The national post is tendering for machines that unload cartons at its sorting centres, where people now lift them by hand. It wants a six-axis industrial robot arm on a low stand, with a vacuum gripper for cartons. The same arm will go to integrators: 1,000 arms a year, of which about 50 go out complete with stand, gripper and hose.

What they ask for:
- Payload 20 kg with the gripper, at a reach of 1,717 mm from the first axis to the wrist centre.
- Cartons up to 12 kg lifted from above, or up to 6 kg held by one side and 400 mm deep. The smallest face to grip is 250 × 220 mm.
- The three main axes reach at least 150 degrees a second, the wrist axes 350. The base turns at least 160 degrees each way.
- Repeatability of ±0.1 mm, for the integrators' other work.
- The arm weighs 300 kg at most, without stand and gripper.
- Two shifts a day, 5 to 40 °C, in cardboard dust.
- ISO 10218-1. Mechanical stops at base and shoulder must hold with full load, reach and speed.
- The post's own fitters renew cables with the arm on its stand, and change the encoder battery without losing position.

What is already there: four M16 floor anchors on 460 × 650 mm; tools to ISO 9409-1-40-4-M6; a control cabinet for 200 V three-phase and 2 kVA, whose cables end in size 16 B (power) and 10 B (encoder) plugs; and a vacuum main at 0.6 bar below ambient, with a hose of 25 mm bore.

Price decides 60% of the score. To bid 19,000 euros an arm without cabinet, we must build it for 13,000.

We have turning, milling, grinding, gear cutting, sheet metal, welding, moulding and painting in house or nearby, and buy from foundries, forges, extruders, rubber makers and the usual catalogues.

**Design reasoning**

## What the load does to each joint

The worst static case is the arm stretched out level. If the 20 kg has its centre 0.2 m past the wrist centre, it hangs 1.77 m from the shoulder: 20 × 9.81 × 1.77 = 347 N m. I allow 92 kg for the arm beyond the shoulder, centred at 0.65 m, which adds 587 N m. The shoulder must hold about 930 N m, and the elbow about 290.

At the wrist the side-held carton decides. Its centre lies 438 mm from the bending axis, J5: 6 × 9.81 × 0.438 = 26 N m. Gripper and wrist body add about 9.

## One beam, beside the forearm

The reach is made up of 150 mm from the base axis to the shoulder, a 760 mm lower arm, and a forearm 795 mm long and 140 mm above the elbow axis: 150 + 760 + √(795² + 140²) = 1,717 mm.

A parallel linkage would put the elbow motor low down, but a parallelogram locks before the elbow has folded through 180 degrees. A fork round the elbow would need a second bearing in line and would block the forearm's swing. I use a single beam on the right. The reducers have their own main bearings, so shoulder and elbow need no other support. The price is twist, as the forearm runs in the middle plane and the beam beside it. The beam is therefore a closed box with 8 mm walls, and the harness runs inside.

## Six motors of three sizes

The cost aim limits me to three motor sizes: 1.3 kW at J1 and J2, 0.85 kW at J3, and 0.25 kW at all three wrist axes.

- J2: 8.3 N m × 161 × 0.85 efficiency = 1,130 N m, against 930 needed and 1,225 in the reducer's rating.
- J3: 4.1 × 141 × 0.85 = 490 N m, against 290.
- J5: 42 N m rated, against 35.

J2 is the slowest main axis: 4,700 rpm / 161 gives 175 degrees a second. Cycloidal reducers serve J1 to J3, and strain-wave units the wrist, for low backlash.

## Cables up through the turning base

With a motor on the first axis, the harness would have to loop round the outside through every half turn. I set the motor 95 mm behind the axis instead. A 22-tooth pinion drives a 73-tooth centre gear on a hollow reducer, about 122:1 in all. A fixed steel tube of 49 mm bore guards the six leads, which lie in a 31 mm bundle. They are clamped below and tied or held in glands above, so they twist only between.

## A stop that does not cost travel

A fixed lug with a 60 mm buffer on each side, plus lug and dog of 30 mm each, fills 180 mm of a circle of 168 mm radius. That is 61 degrees and leaves only ±149. So the turret's dog tips a lever over, and the lever lies down on one buffer or the other. The base then has ±180 degrees.

I estimate 1,030 J at the base and 920 J at the shoulder, at full load, reach and speed. The buffers should take 1,130 and 1,020 J. The shoulder's buffers stand on cast lugs and meet a dog on the lower arm.

## A forearm that rolls with its leads inside

The roll shaft runs in the J4 reducer's crossed roller bearing and in a ball bearing about 160 mm ahead. The forearm's moment of about 280 N m puts 280 / 0.16 = 1.75 kN on that ball bearing, which is rated at 11.4 kN.

The bearing sits in a steel ring. Aluminium that warms by 40 K outgrows a 78 mm steel bearing by 0.03 mm, more than the 0.02 mm of its tight fit. The J5 support bearing has a steel sleeve for the same reason.

Four wrist leads roll as a U in the 12.5 mm between shaft and a fixed drum, so that they bend and do not drag through two shifts a day.

## Wrist motors just behind the fork

Motors at the elbow would need nested shafts and more gears, and would fill the way of the leads. A motor on the J5 axis itself would stick out sideways. The small motor is 104 mm long behind its flange face and lies across the 116 mm head. One belt drives J5's reducer in the left cheek. The other drives a shaft on the J5 axis and a mitre pair to J6. Slotted plates tension the belts, and two equal covers keep the dust off.

## Iron below, aluminium above

The base is cast iron, and turret and lower arm are ductile iron, all sand cast on cores. Iron costs less than aluminium and is 1.5 to 2.4 times as stiff for the same outline, and the mass limit leaves room for it. Elbow, forearm and wrist body load the shoulder, so they are A356, gravity die cast on sand cores and treated to T6. High-pressure die casting would not take the sand cores. At 1,000 a year the dies and patterns pay; welded links would need jigs, stress relief and as much machining. The castings have about 2 degrees of draft, and stock on the seats: 4 mm on iron, 2.5 mm on aluminium.

The roll shaft is forged, since its 116 mm flange would waste most of a bar. Covers and panels are laser-cut sheet or small die castings. The gripper's body, at 50 a year, is milled from plate and needs no die.

## Holding a carton

Nine 50 mm cups at 66 N each hold 594 N, five times the 118 N of a 12 kg carton. They cover 202 × 182 mm. Held by its side, a 6 kg carton levers with 11.8 N m over rows 132 mm apart, which pulls 30 N on each upper cup. So that it doesn't slip, its 59 N needs a friction coefficient of 59 / 594 = 0.1, which silicone on cardboard exceeds.

A 45 mm adapter sets the gripper off the tool face, so that J5 can bend 115 degrees before the gripper nears the forearm. The hose runs outside to a release valve on the elbow. A steel arm under the valve holds it over the forearm without rolling with it. From there a free loop of 1,250 mm serves the wrist.

## Assembly and service

Reducer, base and guard tube go into the upturned turret. This unit is set on the stand's two pins, then come the first two motors, lower arm, elbow and forearm, each on a pilot and screws. Locating pins are pressed in on the bench, so their pressing force crosses no reducer's bearings. The harness is drawn in link by link.

The harness clamp comes out rearward with the connector plate, so the arm stays on its stand. The battery is changed with the cabinet on, whose 5 V then keeps the encoders' count. After a stop, the power plug must be pulled first: the motors are then dead, the brakes hold, and the encoder plug still brings the 5 V.

## Check against the brief

The changes named below are not yet in the model that follows; those to the stops and the feed hose hold up its release, and so does the proof of J3's limit.

- Payload and reach: met with the load hung below the wrist, 20 kg at 1,717 mm. Held level, missed: the wrist holds 20 kg at rated torque only within 200 mm of J5, and the cups alone reach 238. The buyer must be asked if that is enough; if not, J5 needs a larger motor and reducer, and J4 a larger motor: a fourth size, round which the forearm's head and the elbow's rear cover must grow.
- Cartons: met. A 12 kg carton 400 mm high must hang within 40 degrees of plumb. Smallest face: met, 202 × 182 mm.
- Speeds: met as top speeds, 175 degrees a second or more on the main axes and 400 or more on the wrist. Rated torque ends at 56 to 84 on J1 to J3. Lifting the full load at full stretch and 150 degrees a second takes 930 × 2.62 = 2.4 kW at J2, whose motor is rated for 1.3: to be tested, once its maker's curve shows 6.8 N m at 4,000 rpm for the length of a lift. If it doesn't, J2 needs a larger motor.
- Base turn: met, ±180 degrees.
- Repeatability: to be tested.
- Mass: met, 268 kg by estimate, to be weighed.
- Anchors, tool face, plugs and vacuum hose: met in size, with 460 × 650 mm, ISO 9409-1-40-4-M6, 16 B and 10 B, and 25 mm bore. The anchors' strength isn't shown: a blow on the shoulder's stop pulls two of them with about 80 kN × 0.18 m / 0.46 m = 31 kN, and the buyer must say what they bear. Supply: 200 V met; 2 kVA to be tested, as the motors are rated for 4.2 kW together and it can only cover the mean of a cycle. That mean has to be worked out; if it is too high, the buyer must be asked for a slower cycle or a larger supply.
- ISO 10218-1: to be tested. The stops: missed if a motor still drives. Without that, the margin is only about a tenth, and the buffers' maker must confirm the energy. Nor is it shown that lever, dogs and lugs bear the crushed buffers' force, 97 kN at the base and 80 kN at the shoulder: their weakest sections must be calculated, and thickened where they fall short. J1 and J2 need larger buffers, whose size has to be worked out: a motor still driving into them adds more than that margin, at the shoulder up to 3,000 N m of peak torque over the 7.3 degrees that crush the buffer to half, or 380 J. J3 has no hard stop, as its 420 degrees are more than a full turn; the controller alone limits it. I set that limit at 255 degrees one way and 165 the other, as a safety-rated function of the cabinet. That the cabinet has such a function must be proved before release.
- Dust, heat and two-shift life of the leads: to be tested. Two-shift life of reducers, bearings and belts: not shown; it must be worked out from the loads and speeds of the post's cycle.
- Battery change: to be tested; it rests on the cabinet's 5 V. Cable renewal on the stand: to be tested.
- Cost: not costed. Shared motors, cast links and the reducers' own bearings serve it. Quotes must show the 13,000 euros before we bid.

With the gripper on, J5 is held to 115 degrees each way, and the hose leaves J6 about 140 each way at the ends of J4. A safe way for the feed hose: missed. It lies on the floor and is dragged by the base's turn. A tray round the base must carry its moving loop off the floor, so that nobody trips; how wide it can be, with the connector plate free to come out and the lower arm free to swing low, is still open. Some short machined edges need deburring by hand.

design.py (build123d, millimetres) builds the pieces and their assembly, and ends with product, the parts list, where each made piece names the folder of its shop programs. Its other words: bodies: what moves as one, the first standing still; joins: how the copies of a body hold; joints: a tree, each at 0 in the pose drawn; stops: copies that meet at the end of a range; couples: gears, screws, belts and cables; followers: pushed along until they touch; cables: drawn only; order: each copy with the way it comes from, and how far; show: about six seconds of the product at work; stands: false if it is held, hung or bolted down; mounted: what a wall, door or bench holds; pushed: stays until it is moved on; yearly: how many are made in a year; spec: the ratings, loads, sizes and flows of such a product; drives: what moves each axis; tools: tool points with their payload; unit: two parts of one bought reducer or screw. Part 1 of 5:

FILE: design.py
"""Six-axis handling arm, 20 kg, 1,717 mm reach, on a low stand, with a vacuum gripper for cartons.

Each link has its own frame: x forward, y to the robot's left, z up, with the lower arm upright and the forearm level.
"""
import math
from functools import cache
from types import SimpleNamespace as Sizes

from build123d import *


def circle(diameter, count, start=0.0):
    """Points evenly spaced on a bolt circle."""
    return [polar(diameter / 2, start + 360 * k / count) for k in range(count)]


def polar(radius, angle):
    return radius * math.cos(math.radians(angle)), radius * math.sin(math.radians(angle))


def corners(width, height):
    return [(sx * width / 2, sy * height / 2) for sx, sy in ((1, 1), (-1, 1), (-1, -1), (1, -1))]


SHOULDER_X, SHOULDER_Z, ARM_LENGTH, ROLL_Z, FOREARM_LENGTH, FLANGE_X = 150, 505, 760, 140, 795, 105
J1, J2, J3, J4, J5, J6 = 30, -8, 43, -85, 50, -60

# ---- Shop standards
DRAFT, IRON_STOCK, ALU_STOCK, LEAD_IN, EDGE = 2, 4, 2.5, 0.5, 0.3
BREAK = 0.5  # on cut edges that a hand meets
SLIP, WIDE_SLIP, PRESS = 0.04, 0.06, 0.06  # off a spigot's diameter, off a large one's, and on a pressed one's
JOURNAL_FIT = {12: 0.01, 40: -0.02, 60: -0.02, 70: 0.02}  # each bearing has one tight ring and one that slides, so no fitting force crosses its balls
HOUSING_FIT, SLIDING_SEAT = 0.02, 0.02  # ISO 286: N6 and G7; a tight outer ring sits in steel, so that it stays tight when warm
KEY_FIT, PIN_FIT, SEAL_FIT = 0.015, 0.02, 0.3  # a key in its P9 seat, a pin's r6 shank, a lip seal's rubber skin
PITCH = {3: 0.5, 4: 0.7, 5: 0.8, 6: 1, 8: 1.25, 10: 1.5, 12: 1.75, 16: 2}  # ISO 261
CLEAR = {3: 3.4, 4: 4.5, 5: 5.5, 6: 6.6, 8: 9, 10: 11, 12: 13.5, 16: 18}  # ISO 273
HEAD = {3: 5.5, 4: 7, 5: 8.5, 6: 10, 8: 13, 10: 16, 12: 18, 16: 24}  # ISO 4762
SOCKET = {3: 2.5, 4: 3, 5: 4, 6: 5, 8: 6, 10: 8, 12: 10, 16: 14}
SINK = {3: 6.5, 4: 8, 5: 10, 6: 11}  # counterbores, DIN 974
DOWEL, DOWEL_LENGTH, DOWEL_DEPTH, DOWEL_FIT = 6, 12, 7, 0.016  # locating pins with p6 shanks in reamed holes
DIAMOND = (2.7, 4.2)  # half diagonals of a locating pin's relieved head
DRILL_POINT = 0.3  # the length of a 118 degree point, over the diameter
MARK, MARK_DEEP = 3, 1  # two dimples face each other across each joint at its zero

# ---- Bought units
BIG_MOTOR = Sizes(square=130, diagonal=165, flange=12, pilot=110, pilot_high=6, bolts=circle(145, 4, 45), screw=8, shaft=22, shoulder=9, tip=58,
                  frame=96, brake=36, encoder=38, cap=80, rotor=72, key=(6, 36), key_at=34, end_screw=8, end_thread=18, flats=(56, 34))
MID_MOTOR = Sizes(square=100, diagonal=132, flange=10, pilot=95, pilot_high=3, bolts=circle(115, 4, 45), screw=6, shaft=19, shoulder=6, tip=45,
                  frame=70, brake=30, encoder=48, cap=76, rotor=60, key=(6, 28), key_at=26, end_screw=6, end_thread=18, flats=(38, 32))
SMALL_MOTOR = Sizes(square=60, diagonal=80, flange=6, pilot=50, pilot_high=3, bolts=circle(70, 4, 45), screw=4, shaft=11, shoulder=3, tip=23,
                    frame=58, brake=22, encoder=24, cap=48, rotor=30, key=(4, 10), key_at=16, end_screw=4, end_thread=10, flats=(18, 18))
ROUND_PLUGS = [Sizes(thread=23, body=26, long=60), Sizes(thread=16, body=19, long=32)]  # power with brake, and encoder, of J1 to J3
ANGLED_PLUG = Sizes(high=27, long=48, socket=16)  # J3 has an angled power plug; J1 an angled socket, so that its straight plug passes the guard tube
FLAT_PLUGS = [Sizes(section=(9.6, 14), at=(24, 6)), Sizes(section=(7, 10), at=(24, -9))]  # of J4 to J6: they push in from the motor's tail
FLAT_PLUG = Sizes(deep=8, long=20, outlet=9, barb=0.5, block=(12, 32))
J1_REDUCER = Sizes(flange=250, thick=22, bolts=circle(230, 12, 15), screw=10, body=199, depth=33, output=160, face=40, bore=70,
                   out_bolts=circle(118, 9, 20), out_screw=12, dowel=(59, 0), groove=88)  # hollow cycloidal
J2_REDUCER = Sizes(flange=221, thick=24, bolts=circle(204, 16), screw=10, body=186, depth=38, output=156, face=42, bore=42,
                   out_bolts=circle(116, 12, 15), out_screw=12, dowel=(40, 0), groove=58, hub=40, stem=24, gear_screw=65)
J3_REDUCER = Sizes(flange=183, thick=20, bolts=circle(168, 12, 15), screw=8, body=148, depth=32, output=124, face=38, bore=37,
                   out_bolts=circle(86, 10, 18), out_screw=10, dowel=(43, 0), groove=58, hub=35, stem=20, gear_screw=50)
J4_REDUCER = Sizes(flange=107, thick=9, bolts=circle(96, 8), screw=5, body=86, depth=14, output=68, face=26, cup=63.5,
                   out_bolts=circle(32, 8, 22.5), out_screw=6, dowel=(23, 0), generator=(-15, -1), hub=(-23.5, -5), stub=0)  # strain wave size 25
J5_REDUCER = Sizes(flange=93, thick=6, bolts=circle(82, 8), screw=4, body=72, depth=2, output=56, face=33, cup=51,
                   out_bolts=circle(35, 8, 22.5), out_screw=5, generator=(7, 19), stub=16.5, vent=(23, 0))  # size 20, closed, with its own input shaft
J6_REDUCER = Sizes(flange=80, thick=7, bolts=circle(71, 8, 22.5), screw=4, body=62, depth=14, output=50, face=20, cup=43,
                   out_bolts=circle(40, 8, 22.5), out_screw=3, dowel=(-20, 0), generator=(-6, 7), hub=(-6, 6.5), stub=0)  # size 17
WAVE_HUB, HUB_FLOOR, HEAD_ROOM = 22, 2, (10, 5)  # an end screw draws the floor of the J4 and J6 hubs on to the shaft's end
INPUT_BEARING, NOSE_BEARING, INPUT_SEAL, GREASE_WAY = (15, 24, 5), (8, 16, 5), (15, 24, 5), 7  # in the J5 reducer
CORD, GROOVE_WIDE, GROOVE_DEEP, GROOVE_AT, RING_LEAD_IN = 3, 4, 2.4, -9, 1  # ISO 3601, 20% squeeze; a face ring lies inside its bolt circle
MOTOR_RING_RECESS = BIG_MOTOR.pilot + 2 * GROOVE_WIDE  # under the J1 motor
OUTPUT_SEAL = Sizes(section=8, wide=7, at=7, shoulder=2)  # in the end of each cycloidal reducer's case, behind the output's face
SPIGOT = 4  # how deep a main reducer's output sits in its link
J1_MODULE, PINION_TEETH, CENTRE_TEETH, BACKLASH, PINION_FACE, PINION_LONG, PINION_HUB = 2, 22, 73, 0.1, 16, 50, 35
MITRE = Sizes(module=1.25, teeth=20, face=5, back=23, hub=19, bore=8, pin_at=19)
SPRING_PIN = Sizes(d=2.5, long=16, wall=0.5, slot=0.3)  # ISO 8752, through hub and shaft
BELT = Sizes(pitch=5, wide=9, back=1.17, land=0.57, tooth=[(0.58, 1.94), (1.07, 1.61), (1.44, 0.97), (1.6, 0)])  # HTD 5M
PULLEY = Sizes(teeth=20, wide=13, flange=36, flange_thick=1, groove=3.2, deep=2.16)
SHAFT_BEARING, TRUNNION_BEARING, ROLL_BEARING, GEAR_BEARING = (12, 24, 6), (40, 68, 9), (60, 78, 10), (70, 90, 10)  # 6901, 16008, 61812, 61814: bore, outside, width
TUBE_SEAL, J2_SEAL, J3_SEAL, J4_SEAL, ROLL_SEAL = (55, 72, 8), (40, 62, 7), (35, 52, 7), (22, 35, 7), (60, 80, 8)  # DIN 3760
J1_SEAL = (28, 47, 7)  # DIN 3760, in the seat that the large motor's pilot has for it
GREASE_PLUG = Sizes(d=10, pitch=1, long=7, high=1)  # DIN 906 M10 x 1
HARNESS = Sizes(flange=54, thick=4, bolts=corners(42, 42), hole=38, insert=16, nose=(30, 8), bend=20, body=36, mouth=40, conduit=26)  # the inner plug passes the hole
INLET = Sizes(wide=43, thick=4.6, high=29, back=16)  # bulkhead housings, each flange with its gasket
ENCODER_INLET = Sizes(long=93, bolts=corners(83, 32), window=(66, 35), v=-27,
                      contacts={1.6: [(5 * k - 27.5, 4.4 * n - 11) for k in range(12) for n in range(6)]})  # size 10 B
POWER_INLET = Sizes(long=113, bolts=corners(103, 32), window=(86, 35), v=27,
                    contacts={4: [(12 * k - 32, v) for k in range(3) for v in (-10, 0, 10)], 1.6: [(6 * k + 5, 7 * n - 10.5) for k in range(6) for n in range(4)]})  # size 16 B
CLAMP = Sizes(bore=25, long=50, wide=30, high=36, bolts=[(-16.5, 0), (16.5, 0)], grip=26, screw=35, flare=3)  # DIN 3015 light series, group 3
GUIDE = Sizes(bore=30, long=59, wide=30, high=42, bolts=[(-20, 0), (20, 0)], grip=30, screw=40, flare=3)  # group 4, with flared ends: the hose slides in it
GLAND = Sizes(d=16, pitch=1.5, thread=6, flats=18, high=21, bore=6, slot=8)  # EN 62444; each stays on its lead, which enters the bracket by a slot
POWER_GLAND = Sizes(d=20, pitch=1.5, thread=6, flats=22, high=23, bore=12, slot=13)
TIE = Sizes(wide=4.8, thick=1.3, head=(8, 10.6, 5.6), hole=5.3, eye=1.9)  # cable tie with a screw eye
TIED = {"Trunk tie": 26, "J1 lead tie": 18}  # across each bundle
LOOP_TIE = Sizes(bundle=10.4, hole=5.5, holes=[(-6, 0), (6, 0)], head=(6, 7, 4.5))  # a plain tie round the wrist leads, through two holes in a wall
# Polyurethane of 70 Shore D takes 17 J a cm3, at 55 MPa, when crushed to half its height. With 20 kg at full reach and top speed, rotors and fall included,
# J1 brings 1,030 J and J2 920 J. Crushed to half at its outer edge, the J1 buffer has taken 1,130 J at 97 kN, the J2 buffer 1,020 J at 80 kN.
J1_BUFFER = Sizes(long=60, wide=36, high=60, back=5, ear=14, bolts=[(37, -5.5), (37, 5.5)], thread=9)  # a second steel plate is its face
J2_BUFFER = Sizes(long=80, wide=22, high=55, back=5, ear=0, bolts=[(-26, 0), (26, 0)])
CORE_PLUG = Sizes(d=30, high=8, wall=1.2)  # DIN 443
GROMMET = Sizes(bore=75, hole=84, flange=92, panel=4, inner=1.5, outer=3, at=21.8)  # grips the J3 encoder, and shuts the elbow
LUG = Sizes(hole=5.3, wide=9.5, thick=1, neck=(8.3, 4.8), barrel=(5.6, 7.5, 6.2), end=21.8, sleeve=6.7)  # DIN 46237 M5
OUTLET = Sizes(d=12, reach=30)  # side gland of the elbow's connector
VALVE = Sizes(long=70, wide=44, high=44, foot=6, bolts=corners(50, 56), barb=25, port=25, coil=30)
HOSE, FEED_HOSE, PIPE_BORE, BARB, HOSE_END = 25, 32, 15, 20.5, 24  # hoses of 19 and 25 mm bore
BAND = Sizes(wide=9, thick=0.7, bite=0.3)  # DIN 3017 worm drive clip
G_QUARTER, G_HALF = (13.16, 1.337), (20.96, 1.814)  # ISO 228: diameter, pitch
NIPPLE = Sizes(thread=13, long=42, bore=14.6)
CUP = Sizes(thread=9.5, nut=6, post=11, bore=6, wall=2.8, folds=[(5.5, 14), (20, 22), (20, 24), (11.5, 32), (22.2, 43)])
WAVE_PILOT, PLUG_THREAD, SET_SCREW, BATTERY_EAR, LINER = 20, 6, 5, 3, 1.5
FOOT_WASHER, SLOT_WASHER, WRIST_WASHER = (17, 30, 3), (4.3, 9, 0.8), (5.3, 10, 1)  # ISO 7089
PINION_WASHER = (9, 28, 5)  # hardened: it bridges the pinion's bore
SEALING_RINGS = {"M6": (6.2, 10, 1), "M8": (8.2, 12, 1), "cup": (14.2, 18, 1.5), "nipple": (21.2, 26, 1.5)}  # DIN 7603
BOARD_SPACER = (3.2, 6, 5)
LOCK_WASHER = (5.3, 10, 0.6)  # DIN 6798 A, with its teeth pressed flat

# ---- Stand
STAND_PLATE, STAND_THICK = 600, 20
STAND_DRAIN = 25  # under the base
RAIL, RAIL_WALL, RAIL_LONG, RAIL_Y = (100, 60), 5, 580, 240
FLOOR_BAR, FLOOR_BAR_THICK, FLOOR_BAR_X, ANCHOR_Y = (100, 700), 10, 230, 325
STAND_HIGH = FLOOR_BAR_THICK + RAIL[1] + STAND_THICK

# ---- Base
FOOT, FOOT_THICK, FOOT_SEAT, FOOT_BOLTS, FOOT_SPOT = 375, 25, 23, corners(335, 335), 34
FOOT_PIN, FOOT_PINS = Sizes(d=12, shank=16, head=14), [(-60, -172), (60, 172)]  # locate the foot on its stand
EYE_BOLTS, EYE_THREAD, EYE_SPOT = corners(220, 336), 12, 32  # for four DIN 580 eye bolts, which come out after lifting
BASE_R, BASE_HIGH, BASE_WALL, WELL_Z = 156, 178, 12, 130
DECK_UNDER, DECK_Z, DECK_BOSS, DRAIN, DRAINS = 112, 134, 180, 6, circle(236, 6, 30)
WEEP, WEEP_Z = 8, 134.5  # the reducer's well drains outward
BOX_X, BOX_WIDE, BOX_HIGH = -298, 204, 160
BOX_WINDOWS, WINDOW_HIGH = [(94, 35.5), (52, -59)], 110  # width and place; a bar stands behind the joint of the two plates
PANEL, PANEL_Y, HATCH, HATCH_Y = (117, 138), 35.5, (70, 138), -59  # the connector plate, and the battery hatch beside it
PANEL_THICK, PANEL_Z, PANEL_THREAD = 4, 81, 11
PANEL_BOLTS, HATCH_BOLTS = [[(y + u, v) for u, v in corners(wide - 14, high - 14)] for (wide, high), y in ((PANEL, PANEL_Y), (HATCH, HATCH_Y))]
BUNDLE_AT, TONGUE = (-170, 30, 35), Sizes(wide=60, thick=5, tip=16)  # the harness clamp comes out with the connector plate
EARTH_R, EARTH_ANGLE = 83, -143  # the earth screw under the deck
EARTH_AT = polar(EARTH_R, EARTH_ANGLE)
INLETS = [(PANEL_Y, inlet.v) for inlet in (ENCODER_INLET, POWER_INLET)]
LEVER = Sizes(x=157, z=52, thick=25, hub=25, half=15, neck=110, head=28, tip=126, swing=21, bore=25)  # the J1 stop tips over, so that the turret has its full turn
STOP_RIB = Sizes(r=78, top=142, back=134, root=60, bevel=(16, 10))  # its seat leans with the tipped lever, and leads the blow down into the foot
PIVOT_PAD, PIVOT_X, PIVOT_SEAT, PIVOT_DEEP = (64, 84), 155.4, 23, 40
DOG_WAY = Sizes(r=186, z=148)  # the turret's dog passes over the connector box
GREASE_OUTLET = Sizes(angle=-80, z=122, face=152, r=35, end=34, d=8, sump=79, deep=3, rib=24, thread=12)  # from under the J1 reducer, through the deck to the base's side
BOARD, BOARD_THICK, BOARD_AT, BOARD_BOLTS, STANDOFF = (46, 60), 1.6, (HATCH_Y, -21), corners(38, 52), BOARD_SPACER[2]
BOARD_INLET, BOARD_OUTLET = (-8, -18), (0, 18)
BATTERY, BATTERY_AT, BATTERY_BOLTS = (30, 32, 52), (HATCH_Y, 33), [(-20, 0), (20, 0)]
GUARD, GUARD_BORE, GUARD_COLLAR, GUARD_TOP = 55, 49, 60, 262
BUSH = Sizes(bore=44, outside=48.6, long=15, flange=57, thick=6, mouth=4)  # lines each end of the guard tube; each plug passes it beside the leads laid before
FINGERS = Sizes(count=4, wide=8, slit=1, barb=0.5, at=11, groove=50.4)  # of the bush: they snap into a groove in the tube's bore

# ---- Turret
TURRET_R, RIM_R, RIM_Z, TURRET_WALL = 165, 172, 182, 11
J1_SEAT_Z = DECK_Z + J1_REDUCER.face
TURRET_DECK, J1_MOTOR_Z, GEAR_ROOM_Z = 268, 281, 250
GEAR_BOSS = Sizes(r=55, z=239, shoulder=84, relief=2)  # in the gear room's roof, for the centre gear's upper bearing
PINION_ROOM = 75  # deep under the J1 motor; its floor opens into the side of the reducer's pilot
J1_MOTOR_X = -J1_MODULE * (PINION_TEETH + CENTRE_TEETH) / 2
HOOD_LEFT, HOOD_RIGHT, NOTCH_X, NOTCH_Y = 388, 320, 34, 92
HOOD_SLOPE = {1: 0.36, -1: 2.6}  # run for rise at the rear; the right one clears the lower arm on its crushed buffer
J1_DOG = Sizes(inner=157, outer=180, low=DOG_WAY.z + 4, half=15)  # under the rim at the rear
TRUNK_TIE, J1_TIE_Y, J1_TIE_Z = (0, -76, 277), 4, -20  # on a boss of the deck, and on the J1 motor's frame
CHEEK = [(-108, 230, 0), (124, 222, 0), (260, 452, 30), (150, 570, 30), (66, 576, 30), (-98, 380, 40)]
CHEEK_ROOM = [(10, TURRET_DECK), (126, TURRET_DECK, 10), (196, 380, 10), (110, 388, 60), (10, 440)]
CHEEK_LEFT, CHEEK_RIGHT = 7, -104
SHOULDER_R, SHOULDER_LEFT, SHOULDER_RIGHT, SHOULDER_WELL, MOTOR_WELL = 131, 16, -110, 226, 172
J2_MOTOR_Y, J2_WALL_Y, J2_GREASE = -10, -34, circle(152, 2, 90)
MOTOR_PAD_R, MOTOR_PAD_BEVEL = 85, 1.5  # the bevel is cast on, as no chamfer mill reaches between the hoods
REST_PAD, REST_PAD_AT = (90, 40), (0, 167, 340)  # the turret lies on it for milling
J1_GREASE = [(-22, 64), (-22, -64)]  # inlet and vent; the old grease leaves by the base
TURRET_PLUG, TURRET_WAY = (26, -171, 284), 34
PIPE_Y, PIPE_PAD_Y, PIPE_PAD_Z, PIPE_X, PIPE_CLAMPS = 122, 154, 389, (-135, 60), (14, -36)
BRACKET_X, BRACKET_TONGUE, BRACKET_THICK = sum(PIPE_CLAMPS) / 2, 18, 5  # holds the J2 leads
BRACKET_BOLTS, GLANDS = [(BRACKET_X, PIPE_Y + v) for v in (-20, 20)], [(15, 78), (-14, 78)]
STOP_R, STOP_Y, STOP_ANGLES, DOG_WIDE = 176, -105, (156, -111), 72  # the arm's dog meets a buffer one degree past each limit
STOP_LUG, LUG_STOCK, LUG_DEEP = {1: 36, -1: 64}, 3, 68  # a cast lug backs each buffer, and runs into the hood

# ---- Lower arm
ARM_FACE, ARM_PARTING, ARM_WALL = -130, -152, 8
J2_SEAT_Y, J3_SEAT_Y = ARM_FACE + J2_REDUCER.face, ARM_FACE + J3_REDUCER.face
ARM_CROWN = [(-192, -130), (-226, 370), (-182, 874)]
ARM_HUBS = [Sizes(z=0, r=114, well=152, floor=-160, reducer=J2_REDUCER), Sizes(z=ARM_LENGTH, r=98, well=118, floor=-157, reducer=J3_REDUCER)]
ARM_SIDE = [(0, 0, ARM_HUBS[0].r), (192, 195, -150), (319, 585, -260), (0, ARM_LENGTH, ARM_HUBS[1].r), (-329, 608, -260), (-393, 140, -300)]  # centres and radii
GREASE_POCKET, POCKET_DEEP, WELL_LEDGE = 40, 4.5, 5
ARM_PLUGS = [(-22, -228, 215), (-4, -222, 580)]
ARM_CLAMPS = [(-22, -230, 335), (-14, -230, 465)]
ARM_BUNGS = [(-22, -126, 265), (-14, -126, 445)]
BUNG_BOSS = 42

# ---- Elbow
BARREL_R, BARREL_LEFT, BARREL_ROOM, ELBOW_WALL = 102, 68, 88, 7
J3_MOTOR_Y, J3_WALL_Y, J3_GREASE = -34, -54, circle(118, 2)
CAP_HIGH, CAP_BOLTS, CAP_GRIP, COVER_WALL = 26, circle(188, 6, 30), 8, 4
ROLL_R, ROLL_BACK, NOSE_R, NOSE_X = 76, -82, 57, 184
WEB, WEB_HALF = [(0, -36, 0), (72, -36, 0), (116, 30, 160), (172, 96, 30), (172, 140, 0), (0, 140, 0)], 42
ELBOW_PLUG, ELBOW_PLUG_TURN, VALVE_AT, VALVE_PAD_SIDE = (66, -81, ROLL_Z), 60, (96, 0, 219), 74
VALVE_SPOT, VALVE_LAND, VALVE_BEVEL = 108, (VALVE.long, 73, 6), 2
VALVE_POCKET = [(29, 20.5, 4), (17.5, 20.5, 6), (17.5, 29, 2)]  # the core hollows the pad between its four threads
HOSE_ARM = Sizes(thick=5, wide=30, knee=50, radius=8, droop=5, reach=190)
FLANK_THREADS = Sizes(x=(-72, 18), angle=25, size=8, deep=9, boss=18)  # on the roll housing's left, for the user's equipment
HAND_HOLE, HAND_HOLE_AT = (92, 58), (78, -77, ROLL_Z)  # the wrist leads are laid and tied through it
HAND_COVER, HAND_BOLTS, HAND_ROUND = (112, 84), corners(98, 70), 5  # the pad is cast round, so that facing leaves it a blunt edge
LOOP = Sizes(fixed=118, rolling=66, tie=234, turn=350, edge=207, bend=18)  # the wrist leads' two lanes, and the angles of their ties, their U and the slot's edge with J4 at zero
DRUM = Sizes(r=42.5, tray=40.5, lip=31, lip_thick=3, margin=9, collar=12, window=(62, 44), corner=8)  # they roll between it and the shaft
MOUNT_FLANGE, MOUNT_D, MOUNT_BORE, J4_MOTOR_X, J4_SEAT_X = 8, 110, 96, -27, 1
J4_GREASE = circle(74, 2)
MOUNT_BOLTS, REAR_BOLTS = circle(128, 6), circle(134, 4, 45)
LEAD_WAY = Sizes(wide=32, high=15, corner=6.5, r=63, deep=24)  # passes the J4 power plug beside the encoder lead
REAR_COVER_LONG, REAR_COVER_GRIP = 50, 22
NOSE_RING, NOSE_BOLTS = 12, circle(100, 6, 30)
NOSE_BORE, NOSE_SPIGOT, NOSE_LAND = 88, 12, 27  # the nose ring's spigot holds the roll bearing
ROLL_SHAFT, ROLL_BORE, ROLL_FLOOR, ROLL_SLOT, ROLL_SLOT_X, ROLL_SLOT_ASIDE = 56, 44, 10, (34, 28, 7), LOOP.rolling + 6, 3
ROLL_START = J4_SEAT_X + J4_REDUCER.face
ROLL_FILLET = 2.5  # between the roll shaft's journal and its flange, where the forearm's bending comes in; it lies under the seal
ROOT_D, ROOT_THICK, ROOT_SPIGOT, ROOT_BOLTS, ROOT_DOWEL = 116, 12, 80, circle(104, 8, 22.5), (51.5, 0)
ROOT_LEAN, ROOT_SCALLOP = 12, (40, 10)  # the screws lean outward, so that a straight driver passes the forearm's head
ROOT_X = NOSE_X + NOSE_RING + 1 + ROOT_THICK

# ---- Forearm and wrist, from the wrist centre
FORE_ROOT = ROOT_X - FOREARM_LENGTH
TUBE_R, FORE_WALL, COLLAR_X, COLLAR_LONG = 45, 7, -395, 64
COLLAR_POCKET = [(16, 23, 3), (7, 23, 3), (7, 13, 5)]  # the core hollows each pad round its two threads, so that it freezes with the tube
HEAD_R, HEAD_Y, FORK_Y, POCKET_R, POCKET_Y = 60, 58, 46, 49, 53
J5_SPAN, J6_SPAN = 150, 225  # between the pulleys
CROTCH = [(-134, -74, 0), (76, -74, 0), (76, 74, 0), (-134, 74, 0), (-94, 22, 40), (-94, -22, 40)]
CROTCH_BACK = -111  # the wall between the cheeks is so thick that the lower one is fed through it in the die
MOTOR_WINDOW = (148, 64)
SIDE_COVER_HIGH, SIDE_COVER_GRIP = 24, 10
SIDE_BOLTS = [polar(54.5, -50), polar(54.5, 50), (-72, 54.5), (-168, 54.5), *[(x - J6_SPAN, z) for x, z in (polar(54.5, 130), polar(54.5, -130))], (-168, -54.5), (-72, -54.5)]
PLATE_D, PLATE_WIDE, PLATE_THICK, PLATE_BOLTS, PLATE_SLIDE = 93, 68, 4, corners(20, 77), 4
PULLEY_Y = 62.5
WRIST_R, WRIST_Y, WRIST_NOSE_R, J6_SEAT_X = 48, 44, 41, 69
J5_OUT_Y = POCKET_Y + J5_REDUCER.thick - J5_REDUCER.face
GEAR_ROOM, GEAR_ROOM_Y, HUB_D, BEARINGS_AT = 47, 15, 32, (24, 54)
TRUNNION_D, TRUNNION_Y, TRUNNION_THICK, TRUNNION_END, TRUNNION_BOLTS = 63, 36, 5, 62, circle(55, 6, 30)
SLEEVE = Sizes(flange=92, thick=4, shoulder=62)  # of the trunnion bearing; it has the J5 reducer's pilot and bolt circle
CARRIER_X, CARRIER_THICK, CARRIER_BOLTS = 42, 5, circle(48, 4, 45)
WRIST_GREASE, WRIST_SINK = [(0, -8, 47.5), (51, 0, 41)], (11, 6)  # an inlet above and a vent below, for the mitre gears with J5, and for J6
TOOL_D, TOOL_BORE, TOOL_BOLTS, TOOL_DOWEL = 50, 25, circle(40, 4, 45), (20, 0)  # ISO 9409-1-40-4-M6
TOOL_THICK, TOOL_GRIP = FLANGE_X - J6_SEAT_X - J6_REDUCER.face, 10

# ---- Gripper
ADAPTER_D, ADAPTER_LONG, ADAPTER_FLANGE, ADAPTER_BOLTS = 58, 45, 88, corners(44, 56)
GRIPPER, GRIPPER_DEEP, GRIPPER_WALL, GRIPPER_FLOOR, GRIPPER_CORNER, LID_THICK = (240, 210), 38, 18, 10, 12, 5
LID_BOLTS = [(x, y) for x in (-108, -36, 36, 108) for y in (-99, 99)] + [(x, y) for x in (-114, 114) for y in (-33, 33)]
CUPS = [(x, y) for x in (-76, 0, 76) for y in (-66, 0, 66)]
GRIPPER_PORT, ADAPTER_GRIP, GRIPPER_CLOCK = (-64, 15), 31, -90
GASKET = Sizes(line=(214, 184), corner=17, wide=4, thick=1.5, groove=6, deep=1.2)  # the lid seats on metal
ISLAND, SCREW_RING, SCREW_RING_SEAT = (62, 18), (9, 2), (13, 1.5)  # the four tool screws pass the chamber in two islands, each in an O-ring


# ======== Features
UP, DOWN, LEFT, RIGHT, FRONT, BACK = (0, 0, 1), (0, 0, -1), (0, 1, 0), (0, -1, 0), (1, 0, 0), (-1, 0, 0)
CUT = Mode.SUBTRACT


def facing(way, x=0.0, y=0.0, z=0.0):
    """The plane through a point that looks one of the six ways."""
    return Plane((x, y, z), x_dir=LEFT if way[0] else FRONT, z_dir=way)


def flip(plane):
    return Plane(plane.origin, plane.x_dir, -plane.z_dir)


def turn(plane, angle):
    return Plane(plane.location * Rot(0, 0, angle))


def on(plane, points):
    return [Plane(plane.location * Pos(u, v)) for u, v in points]


def within(plane, inner):
    return Plane(plane.location * inner.location)


def lean(depth):
    return abs(depth) * math.tan(math.radians(DRAFT))


def outline(points):
    """A sketch through corners (u, v) or (u, v, radius)."""
    way = 1 if sum(a[0] * b[1] - a[1] * b[0] for a, b in zip(points, [*points[1:], points[0]])) > 0 else -1
    with BuildSketch() as sketch:
        with BuildLine():
            Polyline(*[p[:2] for p in points[::way]], close=True)
        make_face()
        for u, v, radius in (p for p in points if len(p) > 2 and p[2]):
            fillet(sketch.vertices().sort_by_distance((u, v, 0))[0], radius)
    return sketch.sketch.face()


def wrapped(wheels):
    """A sketch of arcs and their common tangents, anticlockwise round (u, v, radius); a negative radius is hollow."""
    runs = []
    for (u0, v0, r0), (u1, v1, r1) in zip(wheels, [*wheels[1:], wheels[0]]):
        way = math.degrees(math.atan2(v1 - v0, u1 - u0) - math.asin((r1 - r0) / math.hypot(u1 - u0, v1 - v0)))
        runs.append((Vector(u0, v0) + polar(r0, way - 90), Vector(u1, v1) + polar(r1, way - 90)))
    with BuildSketch() as sketch:
        with BuildLine():
            for (start, end), (following, _) in zip(runs, [*runs[1:], runs[0]]):
                Line(start, end)
                TangentArc(end, following, tangent=end - start)
        make_face()
    return sketch.sketch.face()


def rounded(width, height, radius, u=0.0, v=0.0):
    return outline([(u + a, v + b, radius) for a, b in corners(width, height)])


def quartered(points, u=0.0):
    """A sketch that is symmetric both ways, from the corners of its first quarter."""
    return outline([(u + su * a, sv * b, radius) for su, sv in corners(2, 2) for a, b, radius in points[::int(su * sv)]])


def stadium(radius, span):
    """Round ends about the origin and about -span."""
    with BuildSketch() as sketch:
        with Locations((-span / 2, 0)):
            SlotCenterToCenter(span, 2 * radius)
    return sketch.sketch.face()


def discs(points, diameter):
    with BuildSketch() as sketch:
        with Locations(*points):
            Circle(diameter / 2)
    return sketch.sketch


def hexagon(flats):
    return outline(circle(flats / math.cos(math.pi / 6), 6))


def spin(profile, plane=Plane.XY, mode=Mode.ADD):
    """Revolves (radius, height) corners about the plane's normal."""
    return revolve(Plane(plane.origin, plane.x_dir, -plane.y_dir) * outline(profile), Axis(plane.origin, plane.z_dir), mode=mode)


def pad(sketch, plane, high, mode=Mode.ADD, taper=0.0):
    """Extrudes a sketch from the plane, along its normal or against it."""
    return extrude(plane * sketch, amount=abs(high), dir=plane.z_dir * math.copysign(1, high), taper=taper, mode=mode)


def drill(plane, points, diameter, depth):
    pad(discs(points, diameter), plane, -depth, CUT)


def spot(plane, points, diameter, high=IRON_STOCK + 4):
    """Machines a round face down to the plane."""
    pad(discs(points, diameter), plane, high, CUT)


def seat(plane, diameter, depth, lead_in=LEAD_IN):
    """A fitting bore with its lead-in."""
    r = diameter / 2
    spin([(0, 0), (r + lead_in, 0), (r, -lead_in), (r, -depth), (0, -depth)], plane, CUT)


def flats_in(part, plane):
    return part.faces().filter_by(GeomType.PLANE).filter_by(lambda face: face.normal_at().dot(plane.z_dir) > 0.9999 and abs(plane.to_local_coords(face.center()).Z) < 0.01)


def break_edges(part, *planes):
    """Chamfers the rim of each flat that lies in one of the planes, for the hand and for the coat."""
    chamfer([edge for plane in planes for flat in flats_in(part, plane) for edge in flat.outer_wire().edges()], BREAK)


def pointed_hole(plane, diameter, depth):
    spin([(0, 1), (diameter / 2, 1), (diameter / 2, -depth), (0, -depth - DRILL_POINT * diameter)], plane, CUT)


def tap(plane, points, size, depth, pitch=None):
    """Blind threads, with the core hole three pitches deeper."""
    pitch = pitch or PITCH[size]
    drill(plane, points, size, depth)
    drill(plane, points, round(size - pitch, 1), depth + 3 * pitch)


def zero_marks(*planes):
    for plane in planes:
        pointed_hole(plane, MARK, MARK_DEEP)


def tie_centre(bundle):
    """A tied bundle's axis, from the tie's screw: along the seat, and above it."""
    return bundle / 2 + TIE.head[2] + TIE.hole, (bundle + TIE.thick + TIE.head[0]) / 2


def outward(at, span=0):
    """The way out of a round cover, or of one with round ends about the origin and about -span."""
    return Vector(at[0] - min(max(at[0], -span), 0), at[1]).normalized()


def scallops(points, size, grip, span=0):
    """A cover's screw holes, each under a recess that is open to the rim."""
    for at in points:
        pad(stadium(SINK[size] / 2, 2 * SINK[size]), Plane((*at, grip), -outward(at, span), UP), REAR_COVER_LONG, CUT)
    drill(facing(UP, z=grip), points, CLEAR[size], grip)


def moved(points, to):
    return [(u + to[0], v + to[1]) for u, v in points]


CENTRE = [(0, 0)]


def slab(sketch, left, right, edge, y=0.0):
    """A side outline (x, z) drawn out both ways from the parting at y, with draft and rounded edges."""
    with BuildPart() as body:
        for high, flip in ((left, True), (right, False)):
            if high:
                pad(sketch, Plane.XY, high, taper=DRAFT)
                if edge:
                    fillet(body.faces().sort_by(Axis.Z)[-1].edges(), min(edge, high - 1))
                if flip:
                    mirror(about=Plane.XY, mode=Mode.REPLACE)
    return facing(RIGHT, y=y) * body.part


def boss(plane, diameter, deep, stock):
    """A drafted round boss that stands behind the plane, with stock in front of it."""
    spin([(0, stock), (diameter / 2, stock, 2), (diameter / 2 + 2 * lean(deep), -deep), (0, -deep)], plane)


# ======== Base
PANEL_FACE, DECK, UNDER_DECK = facing(BACK, BOX_X, 0, PANEL_Z), facing(UP, z=DECK_Z), facing(DOWN, z=DECK_UNDER)
PIVOT_FACE, BASE_MARK, WEEP_FACE = facing(FRONT, PIVOT_X, 0, LEVER.z), facing(RIGHT, 0, -150, 170), facing(RIGHT, 0, -BASE_R, WEEP_Z)
J1_BUFFERS = [within(turn(facing(FRONT, LEVER.x, 0, LEVER.z), -side * LEVER.swing), Plane((side * (LEVER.half + J1_BUFFER.high), STOP_RIB.r, LEVER.thick / 2), LEFT, (-side, 0, 0))) for side in (1, -1)]
OUTLET_FACE = within(turn(Plane.XY, GREASE_OUTLET.angle), facing(FRONT, GREASE_OUTLET.face, 0, GREASE_OUTLET.z))


def stop_ribs():
    """The buttresses behind the J1 buffers."""
    middle, low, front = J1_BUFFERS[0].origin, FOOT_THICK - 1, FOOT / 2 - 2
    toe, brow = [middle.Y + (z - middle.Z) * math.tan(math.radians(LEVER.swing)) for z in (low, STOP_RIB.top)]
    with BuildPart() as ribs:
        pad(outline([(toe, low), (STOP_RIB.back + lean(STOP_RIB.top), low), (STOP_RIB.back, STOP_RIB.top, 12), (brow, STOP_RIB.top, 2)]), facing(FRONT, front), STOP_RIB.root - front)
        split(bisect_by=Plane((front, 0, low), z_dir=(1, 0, lean(1))), keep=Keep.BOTTOM)
        long, deep = STOP_RIB.bevel
        split(bisect_by=Plane((front - long, STOP_RIB.back + lean(STOP_RIB.top), low), z_dir=(deep, long, lean(long + deep))), keep=Keep.BOTTOM)
        mirror(about=Plane.XZ)
    return ribs.part


@cache
def base_skin():
    sole, top_r = facing(UP, z=-IRON_STOCK), BASE_R - lean(BASE_HIGH)
    box_long = -BOX_X + IRON_STOCK + lean(BOX_HIGH)
    with BuildPart() as skin:
        spin([(0, -IRON_STOCK), (BASE_R, -IRON_STOCK), (top_r, BASE_HIGH, 3), (0, BASE_HIGH)])
        with BuildPart(mode=Mode.PRIVATE) as box:
            pad(rounded(box_long, BOX_WIDE + 4, 18, -box_long / 2), sole, BOX_HIGH + IRON_STOCK, taper=DRAFT)
            fillet(box.faces().sort_by(Axis.Z)[-1].edges(), 8)
        add(box.part)
        fillet(skin.edges(Select.NEW).filter_by(lambda e: e.center().Z > 0), 8)
        spin([(top_r, BASE_HIGH), (top_r + (BASE_R - top_r) * (BASE_HIGH - DOG_WAY.z) / (BASE_HIGH + IRON_STOCK), DOG_WAY.z, 3), (DOG_WAY.r, DOG_WAY.z, 6), (DOG_WAY.r + 16, BASE_HIGH)], mode=CUT)
        with BuildPart(mode=Mode.PRIVATE) as foot:
            pad(rounded(FOOT, FOOT, 20), sole, FOOT_THICK + IRON_STOCK, taper=DRAFT)
        add(foot.part)
        fillet(skin.edges().filter_by(GeomType.CIRCLE).filter_by(lambda e: abs(e.center().Z - FOOT_THICK) < 0.1 and e.radius > 100), 6)
        add(stop_ribs())
        pad(rounded(20, PIVOT_PAD[0], 4, PIVOT_X - 10 - lean(PIVOT_PAD[1] - LEVER.z)), facing(UP, z=PIVOT_PAD[1]), FOOT_THICK - 1 - PIVOT_PAD[1], taper=-DRAFT)  # pad of the stop's pivot
        spin([(0, BASE_HIGH), (top_r - BASE_WALL, BASE_HIGH), (top_r - BASE_WALL - 3, WELL_Z, 6), (DECK_BOSS / 2 + 2, WELL_Z, 4),
              (DECK_BOSS / 2, DECK_Z + SPIGOT + IRON_STOCK), (0, DECK_Z + SPIGOT + IRON_STOCK)], mode=CUT)  # well of the J1 reducer
    return skin.part


@cache
def base_room():
    """The room under the deck and in the connector box."""
    r, inner = BASE_R - BASE_WALL - 1, (BOX_WIDE - 2 * BASE_WALL, BOX_HIGH - 2 * BASE_WALL)
    with BuildPart() as room:
        pad(rounded(*inner, 12), PANEL_FACE.offset(-18), BOX_X + 18)
        spin([(0, DECK_UNDER - IRON_STOCK - 8), (BASE_R - 6, DECK_UNDER - IRON_STOCK - 8, 10), (BASE_R - 6, DOG_WAY.z - BASE_WALL, 4),
              (DOG_WAY.r + 6, DOG_WAY.z - BASE_WALL, 10), (DOG_WAY.r + 30, BASE_HIGH), (0, BASE_HIGH)], mode=CUT)
        spin([(0, -IRON_STOCK), (r, -IRON_STOCK), (r - lean(DECK_UNDER), DECK_UNDER + 2, 10), (92, DECK_UNDER + 2, 4), (84, DECK_UNDER - IRON_STOCK), (0, DECK_UNDER - IRON_STOCK)])
        for wide, y in BOX_WINDOWS:
            pad(rounded(wide, WINDOW_HIGH, 6, y), PANEL_FACE.offset(-20), 36)
        drill(PIVOT_FACE, CENTRE, PIVOT_PAD[0] - 8, PIVOT_DEEP)
        drill(OUTLET_FACE, CENTRE, GREASE_OUTLET.rib, GREASE_OUTLET.face - GREASE_OUTLET.r)
    return room.part


def make_base():
    with BuildPart() as base:
        add(base_skin())
        add(base_room(), mode=CUT)
        split(bisect_by=Plane.XY)
        split(bisect_by=PANEL_FACE, keep=Keep.BOTTOM)
        spot(facing(UP, z=FOOT_SEAT), FOOT_BOLTS, FOOT_SPOT)
        drill(facing(UP, z=FOOT_SEAT), FOOT_BOLTS, CLEAR[16], FOOT_SEAT)
        spot(DECK.offset(SPIGOT), CENTRE, DECK_BOSS + 10)
        seat(DECK.offset(SPIGOT), J1_REDUCER.output, SPIGOT)
        spot(UNDER_DECK, CENTRE, DECK_BOSS + 10)
        seat(UNDER_DECK, GUARD, DECK_Z - DECK_UNDER)
        drill(DECK, J1_REDUCER.out_bolts, CLEAR[12], DECK_Z - DECK_UNDER)
        drill(DECK, [J1_REDUCER.dowel], DOWEL, DOWEL_DEPTH)
        drill(DECK, CENTRE, GREASE_OUTLET.sump, GREASE_OUTLET.deep)
        pointed_hole(*on(DECK, [polar(GREASE_OUTLET.r, GREASE_OUTLET.angle)]), GREASE_OUTLET.d, DECK_Z - GREASE_OUTLET.z)
        pointed_hole(OUTLET_FACE, GREASE_PLUG.d - GREASE_PLUG.pitch, GREASE_OUTLET.face - GREASE_OUTLET.end)
        drill(OUTLET_FACE, CENTRE, GREASE_PLUG.d, GREASE_OUTLET.thread)
        drill(DECK, DRAINS, GREASE_PLUG.d, DECK_Z - DECK_UNDER)  # they take the fixture's screws, and are then tapped and plugged
        drill(WEEP_FACE, CENTRE, WEEP, 28)
        drill(facing(UP, z=FOOT_THICK), FOOT_PINS, FOOT_PIN.d, FOOT_THICK)
        spot(facing(UP, z=FOOT_SEAT), EYE_BOLTS, EYE_SPOT)
        drill(facing(UP, z=FOOT_SEAT), EYE_BOLTS, EYE_THREAD, FOOT_SEAT)
        for plane in J1_BUFFERS:
            tap(plane, J1_BUFFER.bolts, 5, J1_BUFFER.thread)
        drill(PIVOT_FACE.offset(1), CENTRE, PIVOT_SEAT, PIVOT_DEEP + 2)
        zero_marks(BASE_MARK)
        tap(UNDER_DECK, [EARTH_AT], 5, 11)
        tap(PANEL_FACE, PANEL_BOLTS + HATCH_BOLTS, 5, PANEL_THREAD)
    return base.part


# ======== Turret
J1_SEAT, J1_MOTOR = facing(DOWN, z=J1_SEAT_Z), facing(UP, J1_MOTOR_X, 0, J1_MOTOR_Z)
J2_SEAT, J2_MOTOR = facing(RIGHT, SHOULDER_X, J2_SEAT_Y, SHOULDER_Z), facing(LEFT, SHOULDER_X, J2_MOTOR_Y, SHOULDER_Z)
J2_AXIS, GEAR_ROOF, GREASE_DECK = facing(LEFT, SHOULDER_X, 0, SHOULDER_Z), facing(DOWN, z=GEAR_BOSS.z), facing(UP, z=TURRET_DECK - 1.5)
J2_WELL_RIMS = J2_SEAT.offset(J2_SEAT_Y - SHOULDER_RIGHT), J2_AXIS.offset(SHOULDER_LEFT)
TUBE_SEAL_SEAT = GEAR_ROOF.offset(-GEAR_BEARING[2] - GEAR_BOSS.relief)
STOPS = [(turn(facing(RIGHT, SHOULDER_X, STOP_Y, SHOULDER_Z), -angle), math.copysign(1, angle)) for angle in STOP_ANGLES]  # each with the side of the dog that it meets
LUG_FACE = DOG_WIDE / 2 + J2_BUFFER.high
J2_BUFFERS = [within(plane, Plane((side * LUG_FACE, STOP_R, J2_BUFFER.wide / 2 + 1), LEFT, (-side, 0, 0))) for plane, side in STOPS]
TRUNK_SEAT = facing(UP, *TRUNK_TIE)
TURRET_MARKS = [facing(RIGHT, 0, -RIM_R, RIM_Z + 7), facing(FRONT, SHOULDER_X + 127.5, -100, SHOULDER_Z)]


def hood(side, top, wall=0, floor=RIM_Z + 8):
    """One half of the turret's drum, which rises beside the J1 motor; with a wall, the room in it."""
    far = TURRET_R + 30
    back = [(-122 + wall, floor), (-122 + wall, TURRET_DECK + 6)] if wall else [(-far, floor), (-far, TURRET_DECK), (-126, TURRET_DECK, 20)]
    with BuildPart() as half:
        add(slab(outline([*back, (-126 + (top - TURRET_DECK) * HOOD_SLOPE[side] + wall, top - wall, 30 - wall), (far, top - wall), (far, floor)]), far * (side > 0), far * (side < 0), 0))
        pad(discs(CENTRE, 2 * (TURRET_R - wall)), Plane.XY, top + 10, Mode.INTERSECT)
        rim = half.edges().filter_by(lambda e: abs((e @ 0.5).Y) > 1 and (e @ 0.5).Z > floor + 12 and math.hypot((e @ 0.5).X, (e @ 0.5).Y) > TURRET_R - wall - 0.1)
        if not wall:
            fillet(rim, 12)
    return half.part


@cache
def shoulder_housing():
    with BuildPart() as housing:
        spin([(0, SHOULDER_LEFT), (SHOULDER_R - lean(SHOULDER_LEFT), SHOULDER_LEFT, 15), (SHOULDER_R, 0), (SHOULDER_R - lean(SHOULDER_RIGHT), SHOULDER_RIGHT, 4), (0, SHOULDER_RIGHT)], J2_AXIS)
    return housing.part


@cache
def motor_pad():
    with BuildPart() as tower:
        spin([(0, IRON_STOCK), (MOTOR_PAD_R - MOTOR_PAD_BEVEL - IRON_STOCK, IRON_STOCK), (MOTOR_PAD_R, -MOTOR_PAD_BEVEL),
              (MOTOR_PAD_R, RIM_Z + 6 - J1_MOTOR_Z, 8), (0, RIM_Z + 2 - J1_MOTOR_Z)], J1_MOTOR)
    return tower.part


@cache
def turret_skin():
    with BuildPart() as skin:
        add(hood(1, HOOD_LEFT))
        add(hood(-1, HOOD_RIGHT))
        spin([(0, J1_SEAT_Z - IRON_STOCK), (127, J1_SEAT_Z - IRON_STOCK), (128, RIM_Z), (RIM_R, RIM_Z, 3), (RIM_R, RIM_Z + 14, 6), (TURRET_R - 4, RIM_Z + 24), (0, RIM_Z + 24)])
        add(slab(outline(CHEEK), CHEEK_LEFT, -CHEEK_RIGHT, 8))
        add(shoulder_housing())
        add(motor_pad())
        add(slab(rounded(67, 67, 11, TURRET_PLUG[0], TURRET_PLUG[2]), 0, -TURRET_PLUG[1] + IRON_STOCK - 100, 0, -100))
        add(slab(rounded(96, 40, 8, sum(PIPE_CLAMPS) / 2, PIPE_PAD_Z - 12), PIPE_PAD_Y, 0, 2))
        add(slab(rounded(*REST_PAD, 6, REST_PAD_AT[0], REST_PAD_AT[2]), 22, 0, 0, RIM_R - 22))
        for plane, side in STOPS:
            lug = rounded(STOP_LUG[side] + LUG_STOCK, J2_BUFFER.long, 3, side * (LUG_FACE + (STOP_LUG[side] - LUG_STOCK) / 2), STOP_R)
            pad(lug, plane.offset(J2_BUFFER.wide), -LUG_DEEP, taper=-DRAFT)
        dog = outline([(-J1_DOG.outer, J1_DOG.low, 2), (-J1_DOG.inner, J1_DOG.low, 2), (-J1_DOG.inner, RIM_Z + 20), (3 - J1_DOG.outer, RIM_Z + 20)])
        add(slab(dog, J1_DOG.half, J1_DOG.half, 0))
    return skin.part


@cache
def turret_notch():
    """The recess of the J1 motor, open to the rear and upward."""
    return slab(outline([(-230, TURRET_DECK - 4), (NOTCH_X + 3, TURRET_DECK - 4, 12), (NOTCH_X + 3, 570), (-60, 570), (-230, 400)]), NOTCH_Y, NOTCH_Y, 6)


@cache
def turret_upper_room():
    with BuildPart() as room:
        add(hood(1, HOOD_LEFT, TURRET_WALL, TURRET_DECK - 2))
        split(bisect_by=facing(LEFT, y=CHEEK_LEFT))
        pad(rounded(96, 80, 10, sum(PIPE_CLAMPS) / 2, PIPE_Y), facing(UP, z=PIPE_PAD_Z - 24), 30, CUT)
        add(slab(outline(CHEEK_ROOM), 40, 40, 6, -48))
        add(turret_notch())
        add(motor_pad(), mode=CUT)
        add(shoulder_housing(), mode=CUT)
        drill(TRUNK_SEAT, CENTRE, 18, 16)
    return room.part

@cache
def turret_lower_room():
    """The J1 gear room, the pocket round it and the way of the harness."""
    r, bore, hole = TURRET_R - TURRET_WALL, J1_REDUCER.body / 2 - IRON_STOCK, GEAR_BOSS.shoulder / 2 - IRON_STOCK
    with BuildPart() as room:
        spin([(131, RIM_Z - 2), (r, RIM_Z - 2), (r, GEAR_ROOM_Z, 8), (110, GEAR_ROOM_Z, 8), (110, 214, 8), (130, 204, 6)])
        pad(discs([(J1_MOTOR_X, 0)], BIG_MOTOR.diagonal + 4), Plane.XY, J1_MOTOR_Z, CUT)
        pad(outline([(-74, -114, 4), (88, -114, 4), (52, -141, 30), (0, -151, 90), (-52, -141, 30)]), facing(UP, z=GEAR_ROOM_Z - 12), HOOD_RIGHT - GEAR_ROOM_Z)
        split(bisect_by=Plane((-126, 0, TURRET_DECK - 15), z_dir=(-1, 0, HOOD_SLOPE[-1])), keep=Keep.BOTTOM)
        spin([(0, J1_SEAT_Z - 10), (bore, J1_SEAT_Z - 10), (bore - 2, GEAR_ROOM_Z, 10), (0, GEAR_ROOM_Z)])
        spin([(0, -PINION_ROOM), (BIG_MOTOR.pilot / 2 - 7, -PINION_ROOM, 8), (BIG_MOTOR.pilot / 2 - IRON_STOCK, 12), (0, 12)], J1_MOTOR)
        spin([(hole, GEAR_BOSS.z - IRON_STOCK), (GEAR_BOSS.r, GEAR_BOSS.z - IRON_STOCK, 3), (GEAR_BOSS.r + 1, TURRET_DECK - 4, 6), (0, TURRET_DECK - 4), (0, GEAR_ROOM_Z - IRON_STOCK),
              (hole - 1, GEAR_ROOM_Z - IRON_STOCK, 3)], mode=CUT)
        spin([(0, -90), (21, -90), (21, -45), (16, -35), (14, 36), (0, 36)], facing(RIGHT, *TURRET_PLUG))
    return room.part


@cache
def shoulder_room():
    well, bore, cast_seat = SHOULDER_WELL / 2 - IRON_STOCK, J2_REDUCER.body / 2 - IRON_STOCK, J2_SEAT_Y - IRON_STOCK
    with BuildPart() as room:
        spin([(0, SHOULDER_RIGHT - 30), (well - 2, SHOULDER_RIGHT - 30), (well, cast_seat), (bore, cast_seat), (bore - 2, J2_WALL_Y, 4), (20, J2_WALL_Y), (20, J2_MOTOR_Y + IRON_STOCK),
              (MOTOR_WELL / 2 - 3, J2_MOTOR_Y + IRON_STOCK), (MOTOR_WELL / 2 - 5, SHOULDER_LEFT + 30), (0, SHOULDER_LEFT + 30)], J2_AXIS)
    return room.part


def motor_seat(plane, motor, seal, wall):
    """Pilot and threads of a main motor, and the lip seal of its input gear."""
    seat(plane, motor.pilot, motor.pilot_high + 1)
    tap(plane, motor.bolts, motor.screw, 2 * motor.screw)
    seat(plane.offset(-motor.pilot_high - 1), seal[1], seal[2] + 3)
    drill(plane, CENTRE, seal[0] + 8, wall)


def harness_seat(plane, wall):
    drill(plane, CENTRE, HARNESS.hole, wall)
    tap(plane, HARNESS.bolts, 4, 10)


def make_turret():
    with BuildPart() as turret:
        add(turret_skin())
        for room in (turret_upper_room(), turret_lower_room(), shoulder_room()):
            add(room, mode=CUT)
        # J1 reducer, the centre gear's bearing, and the seal round the guard tube
        spot(J1_SEAT, CENTRE, 270)
        seat(J1_SEAT, J1_REDUCER.body, J1_REDUCER.depth + 1, RING_LEAD_IN)
        tap(J1_SEAT, J1_REDUCER.bolts, 10, 21)
        spot(GEAR_ROOF, CENTRE, 2 * GEAR_BOSS.r + 4)
        seat(GEAR_ROOF, GEAR_BEARING[1] + SLIDING_SEAT, GEAR_BEARING[2] + EDGE)
        drill(GEAR_ROOF, CENTRE, GEAR_BOSS.shoulder, GEAR_BEARING[2] + GEAR_BOSS.relief)
        seat(TUBE_SEAL_SEAT, TUBE_SEAL[1], TUBE_SEAL[2])
        drill(GEAR_ROOF, CENTRE, GUARD + 4, 48)
        # J1 motor and grease ports
        spot(J1_MOTOR, CENTRE, 2 * MOTOR_PAD_R + 2)
        drill(J1_MOTOR, CENTRE, MOTOR_RING_RECESS, GROOVE_DEEP)
        seat(J1_MOTOR.offset(-GROOVE_DEEP), BIG_MOTOR.pilot, BIG_MOTOR.pilot_high)
        tap(J1_MOTOR, BIG_MOTOR.bolts, BIG_MOTOR.screw, 2 * BIG_MOTOR.screw)
        drill(GREASE_DECK, J1_GREASE, GREASE_PLUG.d, 20)
        # J2 reducer, motor, grease ports and stops
        seat(J2_WELL_RIMS[0], SHOULDER_WELL, J2_SEAT_Y - SHOULDER_RIGHT, BREAK)
        seat(J2_SEAT, J2_REDUCER.body, J2_REDUCER.depth + 1, RING_LEAD_IN)
        tap(J2_SEAT, J2_REDUCER.bolts, 10, 19)
        seat(J2_WELL_RIMS[1], MOTOR_WELL, SHOULDER_LEFT - J2_MOTOR_Y, BREAK)
        motor_seat(J2_MOTOR, BIG_MOTOR, J2_SEAL, J2_MOTOR_Y - J2_WALL_Y)
        drill(J2_MOTOR, J2_GREASE, GREASE_PLUG.d, J2_MOTOR_Y - J2_WALL_Y)
        for (plane, side), back in zip(STOPS, J2_BUFFERS):
            pad(rounded(12, J2_BUFFER.long + 8, 0, side * (LUG_FACE - 6), STOP_R), plane, J2_BUFFER.wide + 2, CUT)
            tap(back, J2_BUFFER.bolts, 5, 12)
        tap(TRUNK_SEAT, CENTRE, 5, 10)
        zero_marks(*TURRET_MARKS)
        # rest pad, harness connector and pipe clamps
        pad(rounded(*REST_PAD, 0), facing(LEFT, *REST_PAD_AT), 8, CUT)
        spot(facing(RIGHT, *TURRET_PLUG), CENTRE, 96)
        harness_seat(facing(RIGHT, *TURRET_PLUG), TURRET_WAY)
        pad(rounded(110, 80, 5, sum(PIPE_CLAMPS) / 2, PIPE_Y), facing(UP, z=PIPE_PAD_Z), 12, CUT)
        tap(facing(UP, z=PIPE_PAD_Z), [(x, PIPE_Y + u) for x in PIPE_CLAMPS for u, _ in CLAMP.bolts] + BRACKET_BOLTS, 6, 12)
        break_edges(turret, facing(LEFT, *REST_PAD_AT), facing(RIGHT, *TURRET_PLUG), facing(UP, z=PIPE_PAD_Z))
    return turret.part


# ======== Lower arm
ARM_PADS = [facing(RIGHT, y=y) for y in sorted({y for _, y, _ in ARM_PLUGS + ARM_CLAMPS})]
ARM_MARKS = [facing(way, way[0] * hub.r, ARM_PARTING, hub.z) for hub, way in zip(ARM_HUBS, (FRONT, BACK))]


def arm_beam(wall=0):
    """The beam, which flows into both hubs and is crowned on its outer side; with a wall, the room in it."""
    with BuildSketch() as crown:
        with BuildLine():
            arc = ThreePointArc(*[(y + wall, z) for y, z in ARM_CROWN])
            Polyline(arc @ 1, (0, ARM_CROWN[2][1]), (0, ARM_CROWN[0][1]), arc @ 0)
        make_face()
    with BuildPart() as beam:
        add(slab(wrapped([(x, z, r - wall) for x, z, r in ARM_SIDE]), ARM_FACE - ARM_PARTING - wall, 90, 0, ARM_PARTING))
        fillet(beam.faces().sort_by(Axis.Y)[-1].edges(), 18 - wall)
        pad(crown.sketch.face(), facing(FRONT, -200), 400, Mode.INTERSECT)
        fillet(beam.faces().filter_by(GeomType.CYLINDER).sort_by(SortBy.AREA)[-1].edges(), 27 - wall)
    return beam.part


@cache
def arm_skin():
    with BuildPart() as skin:
        add(arm_beam())
        for hub in ARM_HUBS:
            boss(facing(LEFT, 0, ARM_FACE + SPIGOT, hub.z), hub.reducer.output + 22, 14, IRON_STOCK)
            spin([(0, ARM_FACE - POCKET_DEEP), (GREASE_POCKET / 2, ARM_FACE - POCKET_DEEP, 3), (GREASE_POCKET / 2 + 2, ARM_FACE + 10), (0, ARM_FACE + 10)], facing(LEFT, z=hub.z), CUT)
            spin([(0, hub.floor + POCKET_DEEP), (GREASE_POCKET / 2, hub.floor + POCKET_DEEP, 3), (GREASE_POCKET / 2 + 2, hub.floor - IRON_STOCK), (hub.well / 2, hub.floor - IRON_STOCK, 4), (hub.well / 2 + 8, -240), (0, -240)], facing(LEFT, z=hub.z), CUT)
        for x, y, z in ARM_PLUGS:
            add(slab(rounded(60, 60, 9, x, z), 0, 30 + IRON_STOCK, 0, y + 30))
        for x, y, z in ARM_CLAMPS:
            add(slab(rounded(64, 36, 8, x, z), 0, 12 + IRON_STOCK, 0, y + 12))
        for at in ARM_BUNGS:
            boss(facing(LEFT, *at), BUNG_BOSS, 8, IRON_STOCK)
        pad(rounded(DOG_WIDE - 2 * lean(J2_BUFFER.wide), J2_BUFFER.long, 3), facing(LEFT, 0, STOP_Y - 2, STOP_R), -32, taper=-DRAFT)  # the dog that meets the shoulder's buffers
    return skin.part


@cache
def arm_room():
    """The way of the harness through the beam."""
    with BuildPart() as room:
        add(arm_beam(ARM_WALL))
        for hub in ARM_HUBS:
            pad(discs([(0, hub.z)], 2 * hub.r - 16), facing(RIGHT), 300, CUT)
        for x, y, z in ARM_PLUGS + ARM_CLAMPS:
            pad(rounded(58, 58 if (x, y, z) in ARM_PLUGS else 24, 9), facing(RIGHT, x, y, z), -20, CUT)
        for at in ARM_PLUGS:
            spin([(0, -30), (HARNESS.hole / 2 - 2, -30), (HARNESS.hole / 2 - 4, 34), (0, 34)], facing(RIGHT, *at))
        for at in ARM_BUNGS:  # these hold the core down and vent it
            spin([(0, -16), (CORE_PLUG.d / 2 - 2, -16), (CORE_PLUG.d / 2 - 4, 44), (0, 44)], facing(LEFT, *at))
    return room.part


def make_lower_arm():
    with BuildPart() as arm:
        add(arm_skin())
        add(arm_room(), mode=CUT)
        for hub in ARM_HUBS:
            face, floor, unit = facing(LEFT, 0, ARM_FACE, hub.z), facing(RIGHT, 0, hub.floor, hub.z), hub.reducer
            spot(face.offset(SPIGOT), CENTRE, unit.output + 28)
            seat(face.offset(SPIGOT), unit.output, SPIGOT)
            seat(floor.offset(IRON_STOCK), hub.well - 2 * WELL_LEDGE, IRON_STOCK, BREAK)
            drill(floor, unit.out_bolts, CLEAR[unit.out_screw], ARM_FACE - hub.floor)
            drill(floor, CENTRE, GREASE_PLUG.d, ARM_FACE - hub.floor)
            drill(face, [unit.dowel], DOWEL, DOWEL_DEPTH)
        for at in ARM_PLUGS:
            spot(facing(RIGHT, *at), CENTRE, 84)
            harness_seat(facing(RIGHT, *at), 26)
        for at in ARM_CLAMPS:
            spot(facing(RIGHT, *at), CENTRE, 76)
            tap(facing(RIGHT, *at), GUIDE.bolts, 6, 12)
        for at in ARM_BUNGS:
            spot(facing(LEFT, *at), CENTRE, BUNG_BOSS + 6)
            seat(facing(LEFT, *at), CORE_PLUG.d, CORE_PLUG.high)
        break_edges(arm, facing(LEFT, y=ARM_FACE + SPIGOT), *ARM_PADS)
        zero_marks(*ARM_MARKS)
    return arm.part


# ======== Elbow
J3_SEAT, J3_MOTOR, CAP_FACE = facing(RIGHT, y=J3_SEAT_Y), facing(LEFT, y=J3_MOTOR_Y), facing(LEFT, y=BARREL_LEFT)
J4_AXIS, ROLL_REAR, NOSE_FACE = facing(FRONT, z=ROLL_Z), facing(BACK, ROLL_BACK, 0, ROLL_Z), facing(FRONT, NOSE_X, 0, ROLL_Z)
HAND_FACE, ELBOW_MARK = facing(RIGHT, *HAND_HOLE_AT), facing(BACK, -99, -82)
COVER_PLUG = turn(facing(UP, ELBOW_PLUG[0] - HAND_HOLE_AT[0], 0, PANEL_THICK), ELBOW_PLUG_TURN)
DRUM_WAY = 2 * (DRUM.r + EDGE)
FLANK_SEATS = [within(turn(J4_AXIS, FLANK_THREADS.angle), facing(FRONT, ROLL_R, 0, x)) for x in FLANK_THREADS.x]
